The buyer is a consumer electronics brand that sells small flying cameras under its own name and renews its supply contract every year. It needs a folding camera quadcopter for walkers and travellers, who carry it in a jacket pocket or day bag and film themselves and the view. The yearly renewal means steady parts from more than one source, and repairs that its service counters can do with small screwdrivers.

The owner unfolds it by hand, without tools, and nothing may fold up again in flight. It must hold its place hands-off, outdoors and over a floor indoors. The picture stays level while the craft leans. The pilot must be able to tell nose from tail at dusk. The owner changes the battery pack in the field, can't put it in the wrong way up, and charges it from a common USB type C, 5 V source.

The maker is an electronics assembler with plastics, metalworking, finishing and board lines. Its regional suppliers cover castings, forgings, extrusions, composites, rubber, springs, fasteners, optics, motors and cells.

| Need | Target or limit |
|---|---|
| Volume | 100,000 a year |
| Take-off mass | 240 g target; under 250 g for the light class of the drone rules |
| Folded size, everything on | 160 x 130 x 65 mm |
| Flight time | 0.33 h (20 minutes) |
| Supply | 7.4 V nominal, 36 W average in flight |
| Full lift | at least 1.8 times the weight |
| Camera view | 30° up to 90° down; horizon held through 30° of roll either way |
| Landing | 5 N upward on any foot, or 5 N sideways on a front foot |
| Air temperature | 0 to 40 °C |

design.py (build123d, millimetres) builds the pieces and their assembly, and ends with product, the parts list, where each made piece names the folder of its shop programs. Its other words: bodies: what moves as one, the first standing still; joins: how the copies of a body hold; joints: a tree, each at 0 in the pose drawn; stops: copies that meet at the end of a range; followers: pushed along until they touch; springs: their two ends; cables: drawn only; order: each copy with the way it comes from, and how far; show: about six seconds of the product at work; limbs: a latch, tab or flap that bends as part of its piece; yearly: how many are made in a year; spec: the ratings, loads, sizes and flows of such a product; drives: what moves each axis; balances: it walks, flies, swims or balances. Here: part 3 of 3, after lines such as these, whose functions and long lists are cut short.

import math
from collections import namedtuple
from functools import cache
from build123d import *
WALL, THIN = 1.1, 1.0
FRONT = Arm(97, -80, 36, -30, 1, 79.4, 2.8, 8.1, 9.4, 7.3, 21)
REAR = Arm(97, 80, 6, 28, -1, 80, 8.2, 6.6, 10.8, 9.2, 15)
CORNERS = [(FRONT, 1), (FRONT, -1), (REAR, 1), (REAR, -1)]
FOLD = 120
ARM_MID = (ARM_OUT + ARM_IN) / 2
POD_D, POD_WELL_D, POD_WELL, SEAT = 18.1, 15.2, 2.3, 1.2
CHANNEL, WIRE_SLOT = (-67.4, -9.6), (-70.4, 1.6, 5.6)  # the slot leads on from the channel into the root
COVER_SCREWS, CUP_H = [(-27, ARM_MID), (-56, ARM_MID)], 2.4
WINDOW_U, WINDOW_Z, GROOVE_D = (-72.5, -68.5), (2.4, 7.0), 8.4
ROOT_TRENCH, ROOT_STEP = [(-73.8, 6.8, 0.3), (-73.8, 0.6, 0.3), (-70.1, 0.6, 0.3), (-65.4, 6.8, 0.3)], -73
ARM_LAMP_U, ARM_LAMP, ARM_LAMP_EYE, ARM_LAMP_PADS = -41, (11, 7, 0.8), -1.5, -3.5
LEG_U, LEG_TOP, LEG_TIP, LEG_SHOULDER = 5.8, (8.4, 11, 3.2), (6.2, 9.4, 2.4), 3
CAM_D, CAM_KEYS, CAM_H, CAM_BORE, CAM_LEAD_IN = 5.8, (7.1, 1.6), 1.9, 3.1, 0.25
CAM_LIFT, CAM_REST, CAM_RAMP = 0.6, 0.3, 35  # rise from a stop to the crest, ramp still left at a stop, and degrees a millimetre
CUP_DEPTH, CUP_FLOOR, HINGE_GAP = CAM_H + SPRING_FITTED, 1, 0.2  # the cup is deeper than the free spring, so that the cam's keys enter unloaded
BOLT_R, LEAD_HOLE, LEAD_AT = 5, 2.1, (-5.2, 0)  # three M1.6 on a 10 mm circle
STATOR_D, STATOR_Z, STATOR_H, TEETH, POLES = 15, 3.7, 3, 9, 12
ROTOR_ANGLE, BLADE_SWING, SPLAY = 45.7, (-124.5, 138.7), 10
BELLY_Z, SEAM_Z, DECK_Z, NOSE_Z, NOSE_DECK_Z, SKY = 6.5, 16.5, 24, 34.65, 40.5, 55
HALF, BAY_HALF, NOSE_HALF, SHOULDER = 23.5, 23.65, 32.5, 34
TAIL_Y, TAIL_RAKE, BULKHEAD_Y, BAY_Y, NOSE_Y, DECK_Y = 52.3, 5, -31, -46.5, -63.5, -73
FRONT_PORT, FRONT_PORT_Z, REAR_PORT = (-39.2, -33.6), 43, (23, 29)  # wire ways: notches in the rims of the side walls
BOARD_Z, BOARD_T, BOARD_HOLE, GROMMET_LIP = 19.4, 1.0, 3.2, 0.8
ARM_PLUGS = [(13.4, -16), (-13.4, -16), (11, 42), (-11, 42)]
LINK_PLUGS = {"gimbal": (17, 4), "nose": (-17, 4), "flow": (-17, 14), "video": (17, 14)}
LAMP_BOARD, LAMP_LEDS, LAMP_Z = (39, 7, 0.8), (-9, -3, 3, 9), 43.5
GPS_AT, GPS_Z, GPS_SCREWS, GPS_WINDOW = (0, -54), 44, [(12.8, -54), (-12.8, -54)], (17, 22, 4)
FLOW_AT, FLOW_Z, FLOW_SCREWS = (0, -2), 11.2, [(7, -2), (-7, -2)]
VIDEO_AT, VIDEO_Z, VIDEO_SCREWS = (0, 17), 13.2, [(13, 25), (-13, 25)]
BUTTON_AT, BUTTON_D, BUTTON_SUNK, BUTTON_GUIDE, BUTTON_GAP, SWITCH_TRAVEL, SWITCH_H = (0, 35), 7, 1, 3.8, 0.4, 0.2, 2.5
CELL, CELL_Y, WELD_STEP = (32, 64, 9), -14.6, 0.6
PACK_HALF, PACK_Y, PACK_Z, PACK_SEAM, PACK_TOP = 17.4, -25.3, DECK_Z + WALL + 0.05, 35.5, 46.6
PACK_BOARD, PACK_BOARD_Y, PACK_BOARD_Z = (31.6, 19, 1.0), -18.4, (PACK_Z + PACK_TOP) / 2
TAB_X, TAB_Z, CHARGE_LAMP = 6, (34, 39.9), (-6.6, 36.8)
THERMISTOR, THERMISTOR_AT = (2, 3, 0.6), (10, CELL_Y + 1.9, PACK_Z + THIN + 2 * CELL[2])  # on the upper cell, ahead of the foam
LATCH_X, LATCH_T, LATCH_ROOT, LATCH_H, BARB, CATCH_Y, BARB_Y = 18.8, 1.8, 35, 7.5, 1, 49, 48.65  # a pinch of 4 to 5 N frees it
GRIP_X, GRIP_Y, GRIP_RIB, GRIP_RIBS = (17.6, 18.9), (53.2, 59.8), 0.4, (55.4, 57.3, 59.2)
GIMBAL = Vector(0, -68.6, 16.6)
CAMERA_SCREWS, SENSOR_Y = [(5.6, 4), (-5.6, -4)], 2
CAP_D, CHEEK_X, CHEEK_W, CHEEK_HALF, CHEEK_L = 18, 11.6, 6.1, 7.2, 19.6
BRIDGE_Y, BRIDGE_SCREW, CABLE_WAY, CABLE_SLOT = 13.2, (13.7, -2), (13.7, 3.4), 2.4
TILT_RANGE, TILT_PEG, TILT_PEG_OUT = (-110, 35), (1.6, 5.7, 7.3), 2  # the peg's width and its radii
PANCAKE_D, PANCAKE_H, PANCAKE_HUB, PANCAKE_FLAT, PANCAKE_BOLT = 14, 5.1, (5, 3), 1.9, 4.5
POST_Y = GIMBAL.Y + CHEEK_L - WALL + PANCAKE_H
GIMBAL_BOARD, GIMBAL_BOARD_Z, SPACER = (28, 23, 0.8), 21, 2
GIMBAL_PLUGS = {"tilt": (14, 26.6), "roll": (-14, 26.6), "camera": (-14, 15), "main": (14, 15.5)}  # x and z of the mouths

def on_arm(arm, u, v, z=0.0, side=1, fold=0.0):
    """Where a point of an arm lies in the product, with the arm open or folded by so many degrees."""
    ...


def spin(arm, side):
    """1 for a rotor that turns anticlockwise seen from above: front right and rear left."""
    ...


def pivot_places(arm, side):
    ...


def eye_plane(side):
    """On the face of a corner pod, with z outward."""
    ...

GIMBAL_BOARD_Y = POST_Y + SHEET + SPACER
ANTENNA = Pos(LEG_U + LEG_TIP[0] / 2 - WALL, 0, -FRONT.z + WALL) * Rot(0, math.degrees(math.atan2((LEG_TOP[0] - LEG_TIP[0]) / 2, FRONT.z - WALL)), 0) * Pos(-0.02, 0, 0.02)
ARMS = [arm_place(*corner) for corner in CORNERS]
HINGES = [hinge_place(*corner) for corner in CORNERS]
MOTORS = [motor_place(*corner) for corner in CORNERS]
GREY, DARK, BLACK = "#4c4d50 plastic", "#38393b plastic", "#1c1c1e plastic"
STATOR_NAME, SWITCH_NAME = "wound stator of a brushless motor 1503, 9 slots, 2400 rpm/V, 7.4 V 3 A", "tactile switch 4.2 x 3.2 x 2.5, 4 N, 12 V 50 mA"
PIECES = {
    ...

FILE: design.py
    "Power switch": {"bought": SWITCH_NAME, "material": "PA6", "finish": "steel", "grams": 0.05},
    "Power switch key": {"bought": SWITCH_NAME, "material": "PA6", "finish": BLACK, "grams": 0.01},
    "Board grommet": {"bought": "silicone grommet for a 3.2 mm hole", "material": "silicone", "finish": "black rubber", "grams": 0.03},
    "Board sleeve": {"bought": "flanged brass spacer 1.8 x 2.4 x 2.6, flange 5 x 0.3", "material": "brass", "finish": "brass", "grams": 0.09},
    "Board spacer": {"bought": "brass spacer 1.8 x 3.2 x 2", "material": "brass", "finish": "brass", "grams": 0.09},
    "Lead sleeve": {"bought": "silicone sleeving, 1.8 mm bore", "material": "silicone", "finish": "black rubber", "grams": 0.01},
    "Cell foam": {"bought": "self-adhesive foam pad 26 x 56 x 2", "material": "foam", "finish": "black rubber", "grams": 0.2},
    "Cell thermistor": {"bought": "flat NTC thermistor 10 kohm, 2 x 3 x 0.6, with twin lead", "material": "FR4", "finish": BLACK, "grams": 0.02},
    "Hinge insert": {"bought": "INSERT M2x3"}, "Shaft clip": {"bought": "DIN6799 1.5"},
    "Shell screw": {"bought": "TAPPING 1.7x5"}, "Board screw": {"bought": "TAPPING 1.7x6"}, "Cover screw": {"bought": "TAPPING 1.4x4"}, "Camera screw": {"bought": "TAPPING 1.4x5"},
    "Motor screw": {"bought": "ISO7045 M1.6x3"}, "Leg screw": {"bought": "ISO7045 M1.6x4"}, "Roll motor screw": {"bought": "ISO7045 M1.6x6"},
}

CORNER_NAMES = ["front left", "front right", "rear left", "rear right"]
UP, DOWN, NOSEWARD, TAILWARD, LEFT, RIGHT = (0, 0, 1), (0, 0, -1), (0, -1, 0), (0, 1, 0), (1, 0, 0), (-1, 0, 0)


def copies(name, k, each=1):
    """The copies of a piece that belong to corner k."""
    return [f"{name}-{each * k + n + 1}" for n in range(each)]


def numbered(name, first, last):
    return [f"{name}-{n}" for n in range(first, last + 1)]


def put(names, way=None, travel=12):
    return {"put": [names] if isinstance(names, str) else names, **({"from": tuple(way), "travel": travel} if way else {})}


def group(name, *steps):
    return {"group": name, "steps": list(steps)}


def lead(d, finish, *stops):
    """A cable through (body, point) stops, each corner rounded to a little over three diameters."""
    points, through = [Vector(*p) for _, p in stops], []
    for k, ((body, _), p) in enumerate(zip(stops, points)):
        come, go = p - points[max(k - 1, 0)], points[min(k + 1, len(points) - 1)] - p
        if 0 < k < len(points) - 1:
            reach = min(3.3 * d * math.tan(math.radians(come.get_angle(go)) / 2) + 0.2, (0.9 if k == 1 else 0.48) * come.length, (0.9 if k == len(points) - 2 else 0.48) * go.length)
            through += [[body, tuple(p + way.normalized() * (s * reach)), tuple(way.normalized())] for s, way in ((-1, come), (1, go))]
        else:
            through.append([body, tuple(p), tuple((come + go).normalized())])
    return {"d": d, "finish": finish, "through": through}


WIRE_D, FOUR_CORE, SIX_CORE = 0.7, 0.95, 1.2
BUNDLE = [(-0.72, 0), (0, 0), (0.72, 0), (-0.36, 0.63), (0.36, 0.63)]  # across and up, of the five leads of an arm
RISER = (14.4, -28.2)  # where a front arm's leads go down through the deck


def arm_leads(k):
    """Three phases and the lamp's twin lead from the arm to its plug, and from each front leg a coaxial lead to the video module."""
    (arm, side), body = CORNERS[k], f"{CORNER_NAMES[k]} arm"
    seat, plug = arm.pod - POD_WELL, ARM_PLUGS[k]
    for n, (across, up) in enumerate(BUNDLE[:5 if arm is FRONT else 4]):
        lane, z, pole = 6.4 + across, 4.4 + up, abs(plug[0]) + 1.5 * (n - 2)
        if n < 3:
            u = -BOLT_R - 0.3 + (0.45 if n == 1 else -0.25)
            start = [(u, 0.6 * across, seat + STATOR_Z - 0.9), (u, 0.6 * across, 1.5), (-11, 1 + across, 1.6), (-21, lane, z)]
        elif n == 3:
            start = [(ARM_LAMP_U + ARM_LAMP_PADS, ARM_MID, THIN + ARM_LAMP[2]), (ARM_LAMP_U + ARM_LAMP_PADS, ARM_MID, z), (ARM_LAMP_U - 10, lane, z)]
        else:
            start = [((ANTENNA * Pos(-0.3, 0, 27)).position), (LEG_U, 0, 0.6), (-6, 0.4, 0.6), (-11, 2.6, 2.4), (-21, lane, z)]
        slot = [(COVER_SCREWS[1][0] - 2.5, lane, z), (CHANNEL[0] + 0.6, sum(WIRE_SLOT[1:]) / 2 + across, z)]
        if arm is FRONT:  # up the trench, over the hinge's axis and in through the notch
            top, x, y = arm.knuckle_h + 0.6 + up, RISER[0] + across, RISER[1] + up
            inside = [*start, *slot, (ROOT_STEP - 0.3, arm.offset + across, top)]
            way = [(HALF + 1.5, sum(FRONT_PORT) / 2 - 0.7 + across, arm.z + top), (x + 3, -35 + across, arm.z + top), (x, y, arm.z + top)]
            if n < 4:
                way += [(x, y, BOARD_Z - 1), (pole, plug[1] - 4, BOARD_Z - 1), (pole, plug[1], BOARD_Z - 1)]
            else:
                way += [(x, y, 14), (x, -9, 14), (x - 5, -9, 14), (x - 5, -22, 14), (x - 10, -22, 14), (x - 10, -6, 14), (12, VIDEO_AT[1] - 13, VIDEO_Z + 2.4), (12, VIDEO_AT[1] - 7.5, VIDEO_Z + 2.4)]
        else:  # one above the other round the trough, which takes up their slack when the arm is folded
            z, u, y = WINDOW_Z[0] + 1.1 + 0.8 * n, WINDOW_U[0] + 1.6, sum(REAR_PORT) / 2
            inside = [*start, *slot, (u, sum(WIRE_SLOT[1:]) / 2 + 1.6, z), (u, arm.offset + 4.9, z)]
            way = [(HALF - 1, y, arm.z + z), (17.5, y, arm.z + z), (17.5, 37, arm.z + z), (pole, 42, 12), (pole, 48.4, 12), (pole, 48.4, BOARD_Z - 1), (pole, plug[1], BOARD_Z - 1)]
        yield lead(WIRE_D, "black rubber" if n < 4 else "grey rubber", *((body, on_arm(arm, *p, side=side)) for p in inside), *(("frame", (side * x, y, z)) for x, y, z in way))


def link(name, z=0.0):
    """The mouth of an upright socket under the main board, or a point z from it."""
    return (*LINK_PLUGS[name], BOARD_Z - 4.3 + z)


def on_gimbal(body, *points):
    return [(body, tuple(GIMBAL + Vector(*p))) for p in points]


def fixed(*points):
    return [("frame", p) for p in points]


def rotors(turns, corners=range(4)):
    """So many turns on, each rotor stands with its two pivots across the arm; the rear ones are splayed to clear the hinge blocks."""
    return {f"{CORNER_NAMES[k]} rotor": 360 * turns + ROTOR_ANGLE + abs(CORNERS[k][0].heading) + 90 - SPLAY * (CORNERS[k][0] is REAR) for k in corners}


def blades_at(angle, corners=range(4)):
    """At 90 degrees both blades of a rotor lie side by side, toward the hinge."""
    return {f"{CORNER_NAMES[k]} pivot {m}": way * CORNERS[k][1] * angle for k in corners for m, way in ((1, 1), (2, -1))}


def arms_at(angle, corners):
    return {f"{CORNER_NAMES[k]} fold": angle for k in corners}


BODIES, JOINTS, STOPS, JOINS, DRIVES, FOLLOWERS, SPRINGS, ARM_GROUPS, HINGE_STEPS, BLADE_STEPS = {"frame": ["Main body-1"]}, [], [], [], [], [], [], [], [], []

for k, ((arm, side), corner) in enumerate(zip(CORNERS, CORNER_NAMES)):
    n, limb, hinge = k + 1, f"{corner.capitalize()} arm-1", HINGES[k]
    inward, outward = Plane(hinge).z_dir, Plane(ARMS[k]).x_dir
    cap = f"Front leg-{n}" if arm is FRONT else f"Rear foot-{n - 2}"
    blades = copies("Anticlockwise blade" if spin(arm, side) > 0 else "Clockwise blade", k // 2, 2)
    outer, inner = copies("Motor bearing outer ring", k, 2), copies("Motor bearing inner ring", k, 2)
    fixed_cam, cam_copy, spring_copy, pin_copy, insert_copy = f"Hinge cam-{n}", f"Hinge cam-{n + 4}", f"Hinge spring-{n}", f"Hinge pin-{n}", f"Hinge insert-{n}"
    cup_body, seat_copy = ("frame", limb) if arm is FRONT else (f"{corner} arm", "Main body-1")
    seat_steps, cup_steps = [put(insert_copy, DOWN), put(fixed_cam, DOWN)], [put(spring_copy, UP), put(cam_copy, UP)]
    BODIES[f"{corner} arm"] = [limb, cap, *outer, *copies("Cover screw", k, 2), *copies("Leg screw", k, 2), *([f"Antenna-{n}", fixed_cam, insert_copy, pin_copy] if arm is FRONT else [spring_copy]),
                               *(f"{name}-{n}" for name in ("Arm cover", "Arm lamp board", "Motor base", "Motor stator", "Motor winding", "Lead sleeve", "Motor screw"))]
    BODIES[f"{corner} cam"] = [cam_copy]
    BODIES[f"{corner} rotor"] = [*(f"{name}-{n}" for name in ("Motor bell", "Motor magnet ring", "Motor shaft", "Shaft clip")), *inner, *copies("Blade screw", k, 2)]
    # It is folded in the hand: the blades are laid along the arm first, and the rear arm folds before the front one
    first = [k + 2] if arm is FRONT else []
    after = rotors(0, [k, *first]) | blades_at(90, [k, *first]) | arms_at(FOLD, first)
    JOINTS += [{"name": f"{corner} fold", "type": "hinge", "on": "frame", "moves": f"{corner} arm", "at": tuple(hinge.position), "axis": (0, 0, arm.hand * side),
                "range": [0, FOLD], "after": after, "holds_by": [cam_copy, fixed_cam], "lifted": True},
               {"name": f"{corner} detent", "type": "slide", "on": cup_body, "moves": f"{corner} cam", "at": tuple(hinge.position), "axis": tuple(inward), "range": [0, CAM_LIFT]},
               {"name": f"{corner} rotor", "type": "hinge", "on": f"{corner} arm", "moves": f"{corner} rotor", "at": tuple(MOTORS[k].position), "axis": (0, 0, spin(arm, side))}]
    for m, (blade, pivot) in enumerate(zip(blades, pivot_places(arm, side)), 1):
        BODIES[f"{corner} blade {m}"] = [blade]
        JOINTS.append({"name": f"{corner} pivot {m}", "type": "hinge", "on": f"{corner} rotor", "moves": f"{corner} blade {m}", "at": tuple(pivot.position),
                       "axis": (0, 0, spin(arm, side)), "range": list(BLADE_SWING), "holds_by": "load"})  # the rotor's turning throws it out
        STOPS += [{"joint": f"{corner} pivot {m}", "at": end, "between": [blade, blades[2 - m]]} for end in BLADE_SWING]
    STOPS += [{"joint": f"{corner} fold", "at": end, "between": [limb, "Main body-1"]} for end in (0, FOLD)]
    FOLLOWERS.append({"joint": f"{corner} detent", "between": [cam_copy, fixed_cam], "toward": -1})
    SPRINGS.append({"copy": spring_copy, "from": [f"{corner} cam", tuple(hinge.position + inward * CAM_H)], "to": [cup_body, tuple(hinge.position + inward * CUP_DEPTH)]})
    DRIVES.append({"joint": f"{corner} rotor", "by": [f"Motor stator-{n}", f"Motor magnet ring-{n}"], "rated": 0.008, "peak": 0.011, "speed": 84000, "brake": False})
    JOINS += [[f"Motor stator-{n}", f"Motor base-{n}", "glue"], [f"Motor magnet ring-{n}", f"Motor bell-{n}", "glue"], [f"Motor shaft-{n}", f"Motor bell-{n}", "press"],
              *([seat, f"Motor base-{n}", "glue"] for seat in (*outer, f"Lead sleeve-{n}")), [f"Shaft clip-{n}", f"Motor shaft-{n}", "snap"],
              *([seat, f"Motor shaft-{n}", "press"] for seat in inner),  # a push fit between the bell's nose and the clip
              [insert_copy, seat_copy, "press"],  # melted in, and held by its knurl
              [fixed_cam, seat_copy, "press"],
              [f"Arm lamp board-{n}", f"Arm cover-{n}", "glue"], *([[f"Antenna-{n}", cap, "glue"]] if arm is FRONT else [])]
    ARM_GROUPS += [
        group(f"{corner} rotor", put(f"Motor bell-{n}"), put(f"Motor shaft-{n}", DOWN), put(f"Motor magnet ring-{n}", DOWN, 14)),
        group(f"{corner} motor", put(f"Motor base-{n}"), put(f"Lead sleeve-{n}", DOWN, 5), put([outer[0], inner[0]], DOWN, 5), put([outer[1], inner[1]], UP, 5), put([f"Motor stator-{n}", f"Motor winding-{n}"], UP),
              put(f"@{corner} rotor", UP, 14), put(f"Shaft clip-{n}", -outward)),
        group(f"{corner} cover", put(f"Arm cover-{n}"), put(f"Arm lamp board-{n}", UP, 5)),
        *([group(f"{corner} leg", put(cap), put(f"Antenna-{n}", UP, 42))] if arm is FRONT else []),
        group(f"{corner} arm", put(limb), put(f"@{corner} motor", UP), put(f"Motor screw-{n}", DOWN), put(f"@{corner} cover", DOWN), put(copies("Cover screw", k, 2), DOWN),
              put(f"@{corner} leg" if arm is FRONT else cap, DOWN), put(copies("Leg screw", k, 2), DOWN), *(seat_steps if arm is FRONT else cup_steps))]
    # With the craft upright, spring and sliding cam lie in a cup that opens upward, and the pressed cam can't drop out
    HINGE_STEPS += [*(cup_steps if arm is FRONT else seat_steps), put(f"@{corner} arm", UP if arm is FRONT else DOWN, 25), put(pin_copy, DOWN, 16)]
    BLADE_STEPS += [put(blades, UP), put(copies("Blade screw", k, 2), UP)]

BODIES |= {
    "yoke": ["Yoke bridge-1", "Gimbal motor rotor-1", "Motor screw-5", "Motor cheek-1", "Bearing cheek-1", *numbered("Cover screw", 9, 10), "Gimbal motor stator-2", "Tilt bearing inner ring-1"],
    "camera": ["Camera front-1", "Camera back-1", "Camera module-1", "Camera bezel-1", *numbered("Camera screw", 1, 2), "Gimbal motor rotor-2", "Tilt bearing outer ring-1"],
    "battery": ["Battery tray-1", "Battery lid-1", "Cell-1", "Cell-2", "Cell foam-1", "Cell thermistor-1", "Battery board-1", "Battery socket-1"],
    "button": ["Power button-1"],
    "key": ["Power switch key-1"],
}
UNLATCH = 5
JOINTS += [
    {"name": "camera roll", "type": "hinge", "on": "frame", "moves": "yoke", "at": (0, POST_Y - PANCAKE_H, GIMBAL.Z), "axis": NOSEWARD, "range": [-35, 35]},
    {"name": "camera tilt", "type": "hinge", "on": "yoke", "moves": "camera", "at": tuple(GIMBAL), "axis": RIGHT, "range": list(TILT_RANGE)},
    {"name": "battery", "type": "slide", "on": "frame", "moves": "battery", "at": (0, 0, PACK_SEAM), "axis": TAILWARD, "range": [0, 80], "comes_out": True,
     "after": {"left latch": UNLATCH, "right latch": UNLATCH}, "holds_by": ["Battery tray-1", "Main body-1"]},
    {"name": "power button", "type": "slide", "on": "frame", "moves": "button", "at": (*BUTTON_AT, BELLY_Z), "axis": UP, "range": [0, BUTTON_GAP + SWITCH_TRAVEL], "holds_by": "hand"},
    {"name": "switch key", "type": "slide", "on": "frame", "moves": "key", "at": (*BUTTON_AT, BOARD_Z), "axis": UP, "range": [0, SWITCH_TRAVEL]},
]
FOLLOWERS.append({"joint": "switch key", "between": ["Power switch key-1", "Power button-1"], "toward": -1})
STOPS += [{"joint": "battery", "at": 0, "between": ["Battery tray-1", "Main body-1"]}, {"joint": "power button", "at": 0, "between": ["Power button-1", "Belly cover-1"]},
          {"joint": "power button", "at": BUTTON_GAP + SWITCH_TRAVEL, "between": ["Power button-1", "Power switch key-1"]},
          *({"joint": "camera tilt", "at": end, "between": ["Camera front-1", "Bearing cheek-1"]} for end in TILT_RANGE)]
DRIVES += [{"joint": joint, "by": [f"Gimbal motor stator-{n}", f"Gimbal motor rotor-{n}"], "rated": 0.003, "peak": 0.005, "speed": 120, "brake": False} for n, joint in ((1, "camera roll"), (2, "camera tilt"))]
JOINS += [["Round insert-1", "Nose fascia-1", "glue"], ["Round insert-2", "Nose fascia-1", "glue"], ["Camera bezel-1", "Camera front-1", "glue"], ["Gimbal motor stator-2", "Motor cheek-1", "glue"],
          ["Battery plug-1", "Main board-1", "solder"], ["Power switch-1", "Main board-1", "solder"],
          ["Battery socket-1", "Battery board-1", "solder"], ["Battery lid-1", "Battery tray-1", "weld"],
          ["Cell-1", "Battery tray-1", "glue"], ["Cell-2", "Cell-1", "glue"], ["Cell foam-1", "Cell-2", "glue"], ["Cell thermistor-1", "Cell-2", "glue"],  # adhesive tape
          *([f"Damper-{n}", plate, "snap"] for n in range(1, 5) for plate in ("Gimbal bracket-1", "Main body-1"))]  # soft heads pulled through the holes

ORDER = [
    *ARM_GROUPS,
    group("nose", put("Nose fascia-1"), *(put(f"Round insert-{n}", eye_plane(side).z_dir, 5) for n, side in ((1, 1), (2, -1))), put("Light bar-1", TAILWARD, 20), put("Lamp board-1", TAILWARD)),
    group("camera", put("Camera front-1"), put("Camera module-1", TAILWARD, 15), put(["Tilt bearing inner ring-1", "Tilt bearing outer ring-1"], TAILWARD),
          put(["Gimbal motor stator-2", "Gimbal motor rotor-2"], TAILWARD), put("Camera back-1", TAILWARD), put(numbered("Camera screw", 1, 2), TAILWARD), put("Camera bezel-1", NOSEWARD, 5),
          put("Motor cheek-1", LEFT)),
    group("yoke", put("Yoke bridge-1"), put(["Gimbal motor stator-1", "Gimbal motor rotor-1"], TAILWARD), put("Motor screw-5", NOSEWARD), put("@camera", LEFT, 40), put("Bearing cheek-1", RIGHT),
          put(numbered("Cover screw", 9, 10), TAILWARD)),
    group("gimbal", put("Gimbal bracket-1"), put(numbered("Damper", 1, 4), UP), put("@yoke", NOSEWARD, 35), put(numbered("Board spacer", 1, 2), TAILWARD), put("Gimbal board-1", TAILWARD),
          put(numbered("Roll motor screw", 1, 2), TAILWARD)),
    group("main board", put("Main board-1"), put("Battery plug-1", UP), put(["Power switch-1", "Power switch key-1"], DOWN), put(numbered("Board grommet", 1, 4), DOWN),
          put(numbered("Board sleeve", 1, 4), DOWN)),
    group("belly", put("Belly cover-1"), put("Power button-1", UP, 15), put(["Video module-1", "Flow module-1"], UP), put(numbered("Cover screw", 13, 16), UP)),
    group("battery board", put("Battery board-1"), put("Battery socket-1", NOSEWARD)),
    # The tabs are welded on the bench, with the board laid flat ahead of the cells; then they are taped and folded, and board and cells go into the tray together
    group("cells", put("Cell-1"), put("Cell-2", UP), put("Cell foam-1", UP)),
    # The thermistor hangs on its lead from the board, and is taped on once the board stands in the tray
    group("battery", put("Battery tray-1"), put(["@cells", "@battery board"], UP, 22), put("Cell thermistor-1", UP), put("Battery lid-1", UP, 15)),
    put("Main body-1"), *HINGE_STEPS,
    put("@nose", NOSEWARD, 15), put(numbered("Board screw", 1, 2), TAILWARD, 8), put("@gimbal", DOWN, 35),
    put("Satellite module-1", UP), put(numbered("Cover screw", 11, 12), UP), put("@main board", DOWN, 25), put(numbered("Board screw", 3, 6), DOWN),
    put("Top shell-1", UP, 20), put(numbered("Shell screw", 1, 6), DOWN, 35), put("@belly", DOWN, 20), put(numbered("Shell screw", 7, 10), DOWN, 14),
    *BLADE_STEPS, put("@battery", TAILWARD, 82),
]

# Supply rails
#   VBAT 7.4 V, 13 A peak: the two cells, through the battery board's 20 A fuse, its protection and the blade connector, to the main board.
#   +5V 2 A: step-down converter on the main board, which the power button only starts, with under 1 mA; video, flow and satellite modules, lamps and gimbal board.
#   +3V3 0.15 A: a regulator each on the main board and on the gimbal board; processors and sensors.
# Rotor motors: a DRV8316 bridge each (8 A peak for the motor's 3 A), three phase wires to the arm's plug; its sensed currents stand in for an encoder; no brakes.
#   The crimped contacts pass the motor's seat, and are pushed into the plug on the bench. From there on, every way is an open notch or passes the plug.
# Gimbal motors, 0.4 A: a DRV8311 each on the gimbal board, one six-core lead each with the Hall sensor. The leads of the yoke hang in a loop for the roll.
# Camera: one lead to the video module, which feeds it, and one from its inertial sensor to the gimbal board.
# Satellite receiver and compass: a six-core lead to the nose plug, with a serial and an I2C pair.
# Lamps: a twin lead from each arm's plug; the nose lamp has the last two poles of the nose plug.
# Every lead to the belly's modules has a service loop, so that it is plugged with the cover lying beside the hull.
# Cells: the thermistor's lead goes to the battery board, and on by the NTC pole to the main board, which makes the craft land at 55 degrees C.
# Stopping: the radio's stop command and the power button shut the bridges down; pulling the battery isolates everything.
LOOP_Y, LOOP_X, LOOP_Z, PLUG_Y = CHEEK_L + 3.4, (12.2, 19.6), 9.4, GIMBAL_BOARD_Y + GIMBAL_BOARD[2] + 0.9
TAB_FOLD = 3


def to_plug(name):
    x, z = GIMBAL_PLUGS[name]
    return fixed((math.copysign(LOOP_X[1], x), PLUG_Y, z), (x, PLUG_Y, z))


def roll_loop(side, shift=0.0):
    """Out of a cheek, and down in a U between the yoke and the gimbal board."""
    y = GIMBAL.Y + LOOP_Y + shift
    return [*on_gimbal("yoke", (side * (CABLE_WAY[0] + shift), 10.5, CABLE_WAY[1]), (side * (CABLE_WAY[0] + shift), LOOP_Y + shift, CABLE_WAY[1])), *fixed((side * LOOP_X[0], y, LOOP_Z), (side * LOOP_X[1], y + 3, LOOP_Z))]


def camera_lead(shift):
    """From the image board through the hollow pivot, and out of its slit."""
    return [*on_gimbal("camera", (-5.4, SENSOR_Y, 2 * shift), (-7.6, -shift, 0)), *on_gimbal("yoke", (-CABLE_WAY[0] - shift, -shift, 0), (-CABLE_WAY[0] - shift, 6, 0)), *roll_loop(-1, shift)]


def cell_tab(finish, x, z):
    """Long enough to be welded with the board laid flat; then taped, and folded once between the cells and the board."""
    near, far = CELL_Y - 1.9, PACK_BOARD_Y + 0.2
    return lead(0.2, finish, *(("battery", (x, y, z + rise)) for y, rise in ((CELL_Y, 0), (near, 0), (near, TAB_FOLD), (far, TAB_FOLD), (far, 0))))


CABLES = [
    *(cable for k in range(4) for cable in arm_leads(k)),
    lead(SIX_CORE, "black rubber", *fixed((5, GPS_AT[1] + 13, GPS_Z + 2.2), (5, -34, GPS_Z + 2.2), (-11.4, -29, GPS_Z + 2.2), (-11.4, -29, 11), (-16.5, -12, 11), link("nose", -4.1), link("nose"))),
    *(lead(0.5, finish, *fixed((0, DECK_Y, LAMP_Z + z), (0, DECK_Y + 3.5, LAMP_Z + z), (-18.5, -68, LAMP_Z + z), (-18.5, -42, LAMP_Z + z / 4), (-11.4, y, LAMP_Z + z / 4), (-11.4, y, 12.2),
                               (-16.5, -12, 12.2), link("nose", -2.9), link("nose"))) for finish, z, y in (("red rubber", 2, -27.6), ("black rubber", 0, -27))),
    lead(SIX_CORE, "black rubber", *fixed(link("gimbal"), link("gimbal", -4), (13, -20, 11), (13, -29, 11), *((x, y, GIMBAL_PLUGS["main"][1]) for x, y in ((18.2, -32.4), (18.2, PLUG_Y), (GIMBAL_PLUGS["main"][0], PLUG_Y))))),
    lead(FOUR_CORE, "black rubber", *fixed(link("flow"), link("flow", -6), (-19.5, 4, 9.1), (-19.5, -18, 9.1), (-13.2, -18, 9.1), (-13.2, FLOW_AT[1] + 3, FLOW_Z + 0.4), (-9.5, FLOW_AT[1] + 3, FLOW_Z + 0.4))),
    lead(FOUR_CORE, "black rubber", *fixed(link("video"), link("video", -6), (19.5, 4, 9.1), (19.5, -18, 9.1), (13.2, -18, 9.1), (13.2, -4, 9.1), (13.2, 2, VIDEO_Z + 0.4), (13.2, VIDEO_AT[1] - 10.5, VIDEO_Z + 0.4))),
    lead(SIX_CORE, "black rubber", *fixed((0, POST_Y - 0.9, GIMBAL.Z + PANCAKE_D / 2), (0, POST_Y - 0.9, 32.4), (-LOOP_X[1], POST_Y - 0.9, 32.4)), *to_plug("roll")),
    lead(SIX_CORE, "black rubber", *on_gimbal("yoke", (CHEEK_X + CHEEK_W - 2, PANCAKE_D / 2, 1.5)), *roll_loop(1), *to_plug("tilt")),
    lead(FOUR_CORE, "black rubber", *camera_lead(-0.55), *fixed((-LOOP_X[1], PLUG_Y - 3.6, 22), (-LOOP_X[1], PLUG_Y + 2.6, 22)), *to_plug("camera")),
    lead(FOUR_CORE, "black rubber", *camera_lead(0.55)[:-1], *fixed((-18, PLUG_Y, LOOP_Z), (-8, -30, LOOP_Z), (-8, -12, LOOP_Z), (-1.5, -12, LOOP_Z), (-1.5, -26, LOOP_Z),
                                                                    (2, -26, 15.4), (-1, -8, VIDEO_Z + 0.4), (-1, VIDEO_AT[1] - 10.5, VIDEO_Z + 0.4))),
    *(cell_tab(finish, x, z) for finish, x, z in (("copper", -TAB_X, TAB_Z[0]), ("aluminium", TAB_X, TAB_Z[0]), ("copper", TAB_X, TAB_Z[1]), ("aluminium", -TAB_X, TAB_Z[1]))),
    lead(0.4, "black rubber", *(("battery", (THERMISTOR_AT[0], y, THERMISTOR_AT[2] + rise)) for y, rise in ((CELL_Y + 0.4, 0.3), (CELL_Y - 1.9, 0.3), (CELL_Y - 1.9, -6), (PACK_BOARD_Y, -6)))),
]

LANDING, DRIFT = 5, 5  # newtons on a foot, from below in a landing at 8 g and from the side; a rotor pulls 0.6 in hover and 1.3 at its drive's peak

product = {
    "name": "Folding camera quadcopter",
    "yearly": 100000,
    "pieces": PIECES,
    "bodies": BODIES,
    "joins": JOINS,
    "joints": JOINTS,
    "stops": STOPS,
    "followers": FOLLOWERS,
    "springs": SPRINGS,
    "limbs": [{"name": f"{name} latch", "of": "Battery tray-1", "box": [[min(s * 17.5, s * 22), LATCH_ROOT + 0.6, PACK_SEAM - LATCH_H - 1], [max(s * 17.5, s * 22), GRIP_Y[1] + 1, PACK_SEAM + 1]],
               "at": [s * (LATCH_X + LATCH_T / 2), LATCH_ROOT + 0.5, PACK_SEAM], "axis": [0, 0, s], "range": [0, UNLATCH]} for name, s in (("left", 1), ("right", -1))],
    "drives": DRIVES,
    "balances": True,
    "cables": CABLES,
    "order": ORDER,
    "show": [{"light": True, "seconds": 0.2},
             {"move": rotors(3) | {"camera tilt": -90}, "seconds": 1.3, "steady": True},
             {"move": rotors(5) | {"camera tilt": 20}, "seconds": 0.8, "steady": True},
             {"move": rotors(6) | {"camera tilt": 0, "camera roll": 20}, "seconds": 0.4, "steady": True},
             {"move": rotors(7.5) | {"camera roll": -20}, "seconds": 0.6, "steady": True},
             {"move": rotors(8) | {"camera roll": 0}, "seconds": 0.4},
             {"move": blades_at(90), "seconds": 0.5}, {"move": arms_at(FOLD, (2, 3)), "seconds": 0.6}, {"move": arms_at(FOLD, (0, 1)), "seconds": 0.6},
             {"move": arms_at(0, (0, 1)), "seconds": 0.5}, {"move": arms_at(0, (2, 3)), "seconds": 0.5}, {"move": blades_at(0), "seconds": 0.4}],
    "spec": {"grams": 240, "volts": 7.4, "watts": 36, "run_hours": 0.33,
             "loads": [*({"on": foot, "newtons": LANDING, "way": UP} for foot in ("Front leg-1", "Rear foot-1")), {"on": "Front leg-2", "newtons": DRIFT, "way": tuple(-Plane(ARMS[1]).x_dir)}]},
}
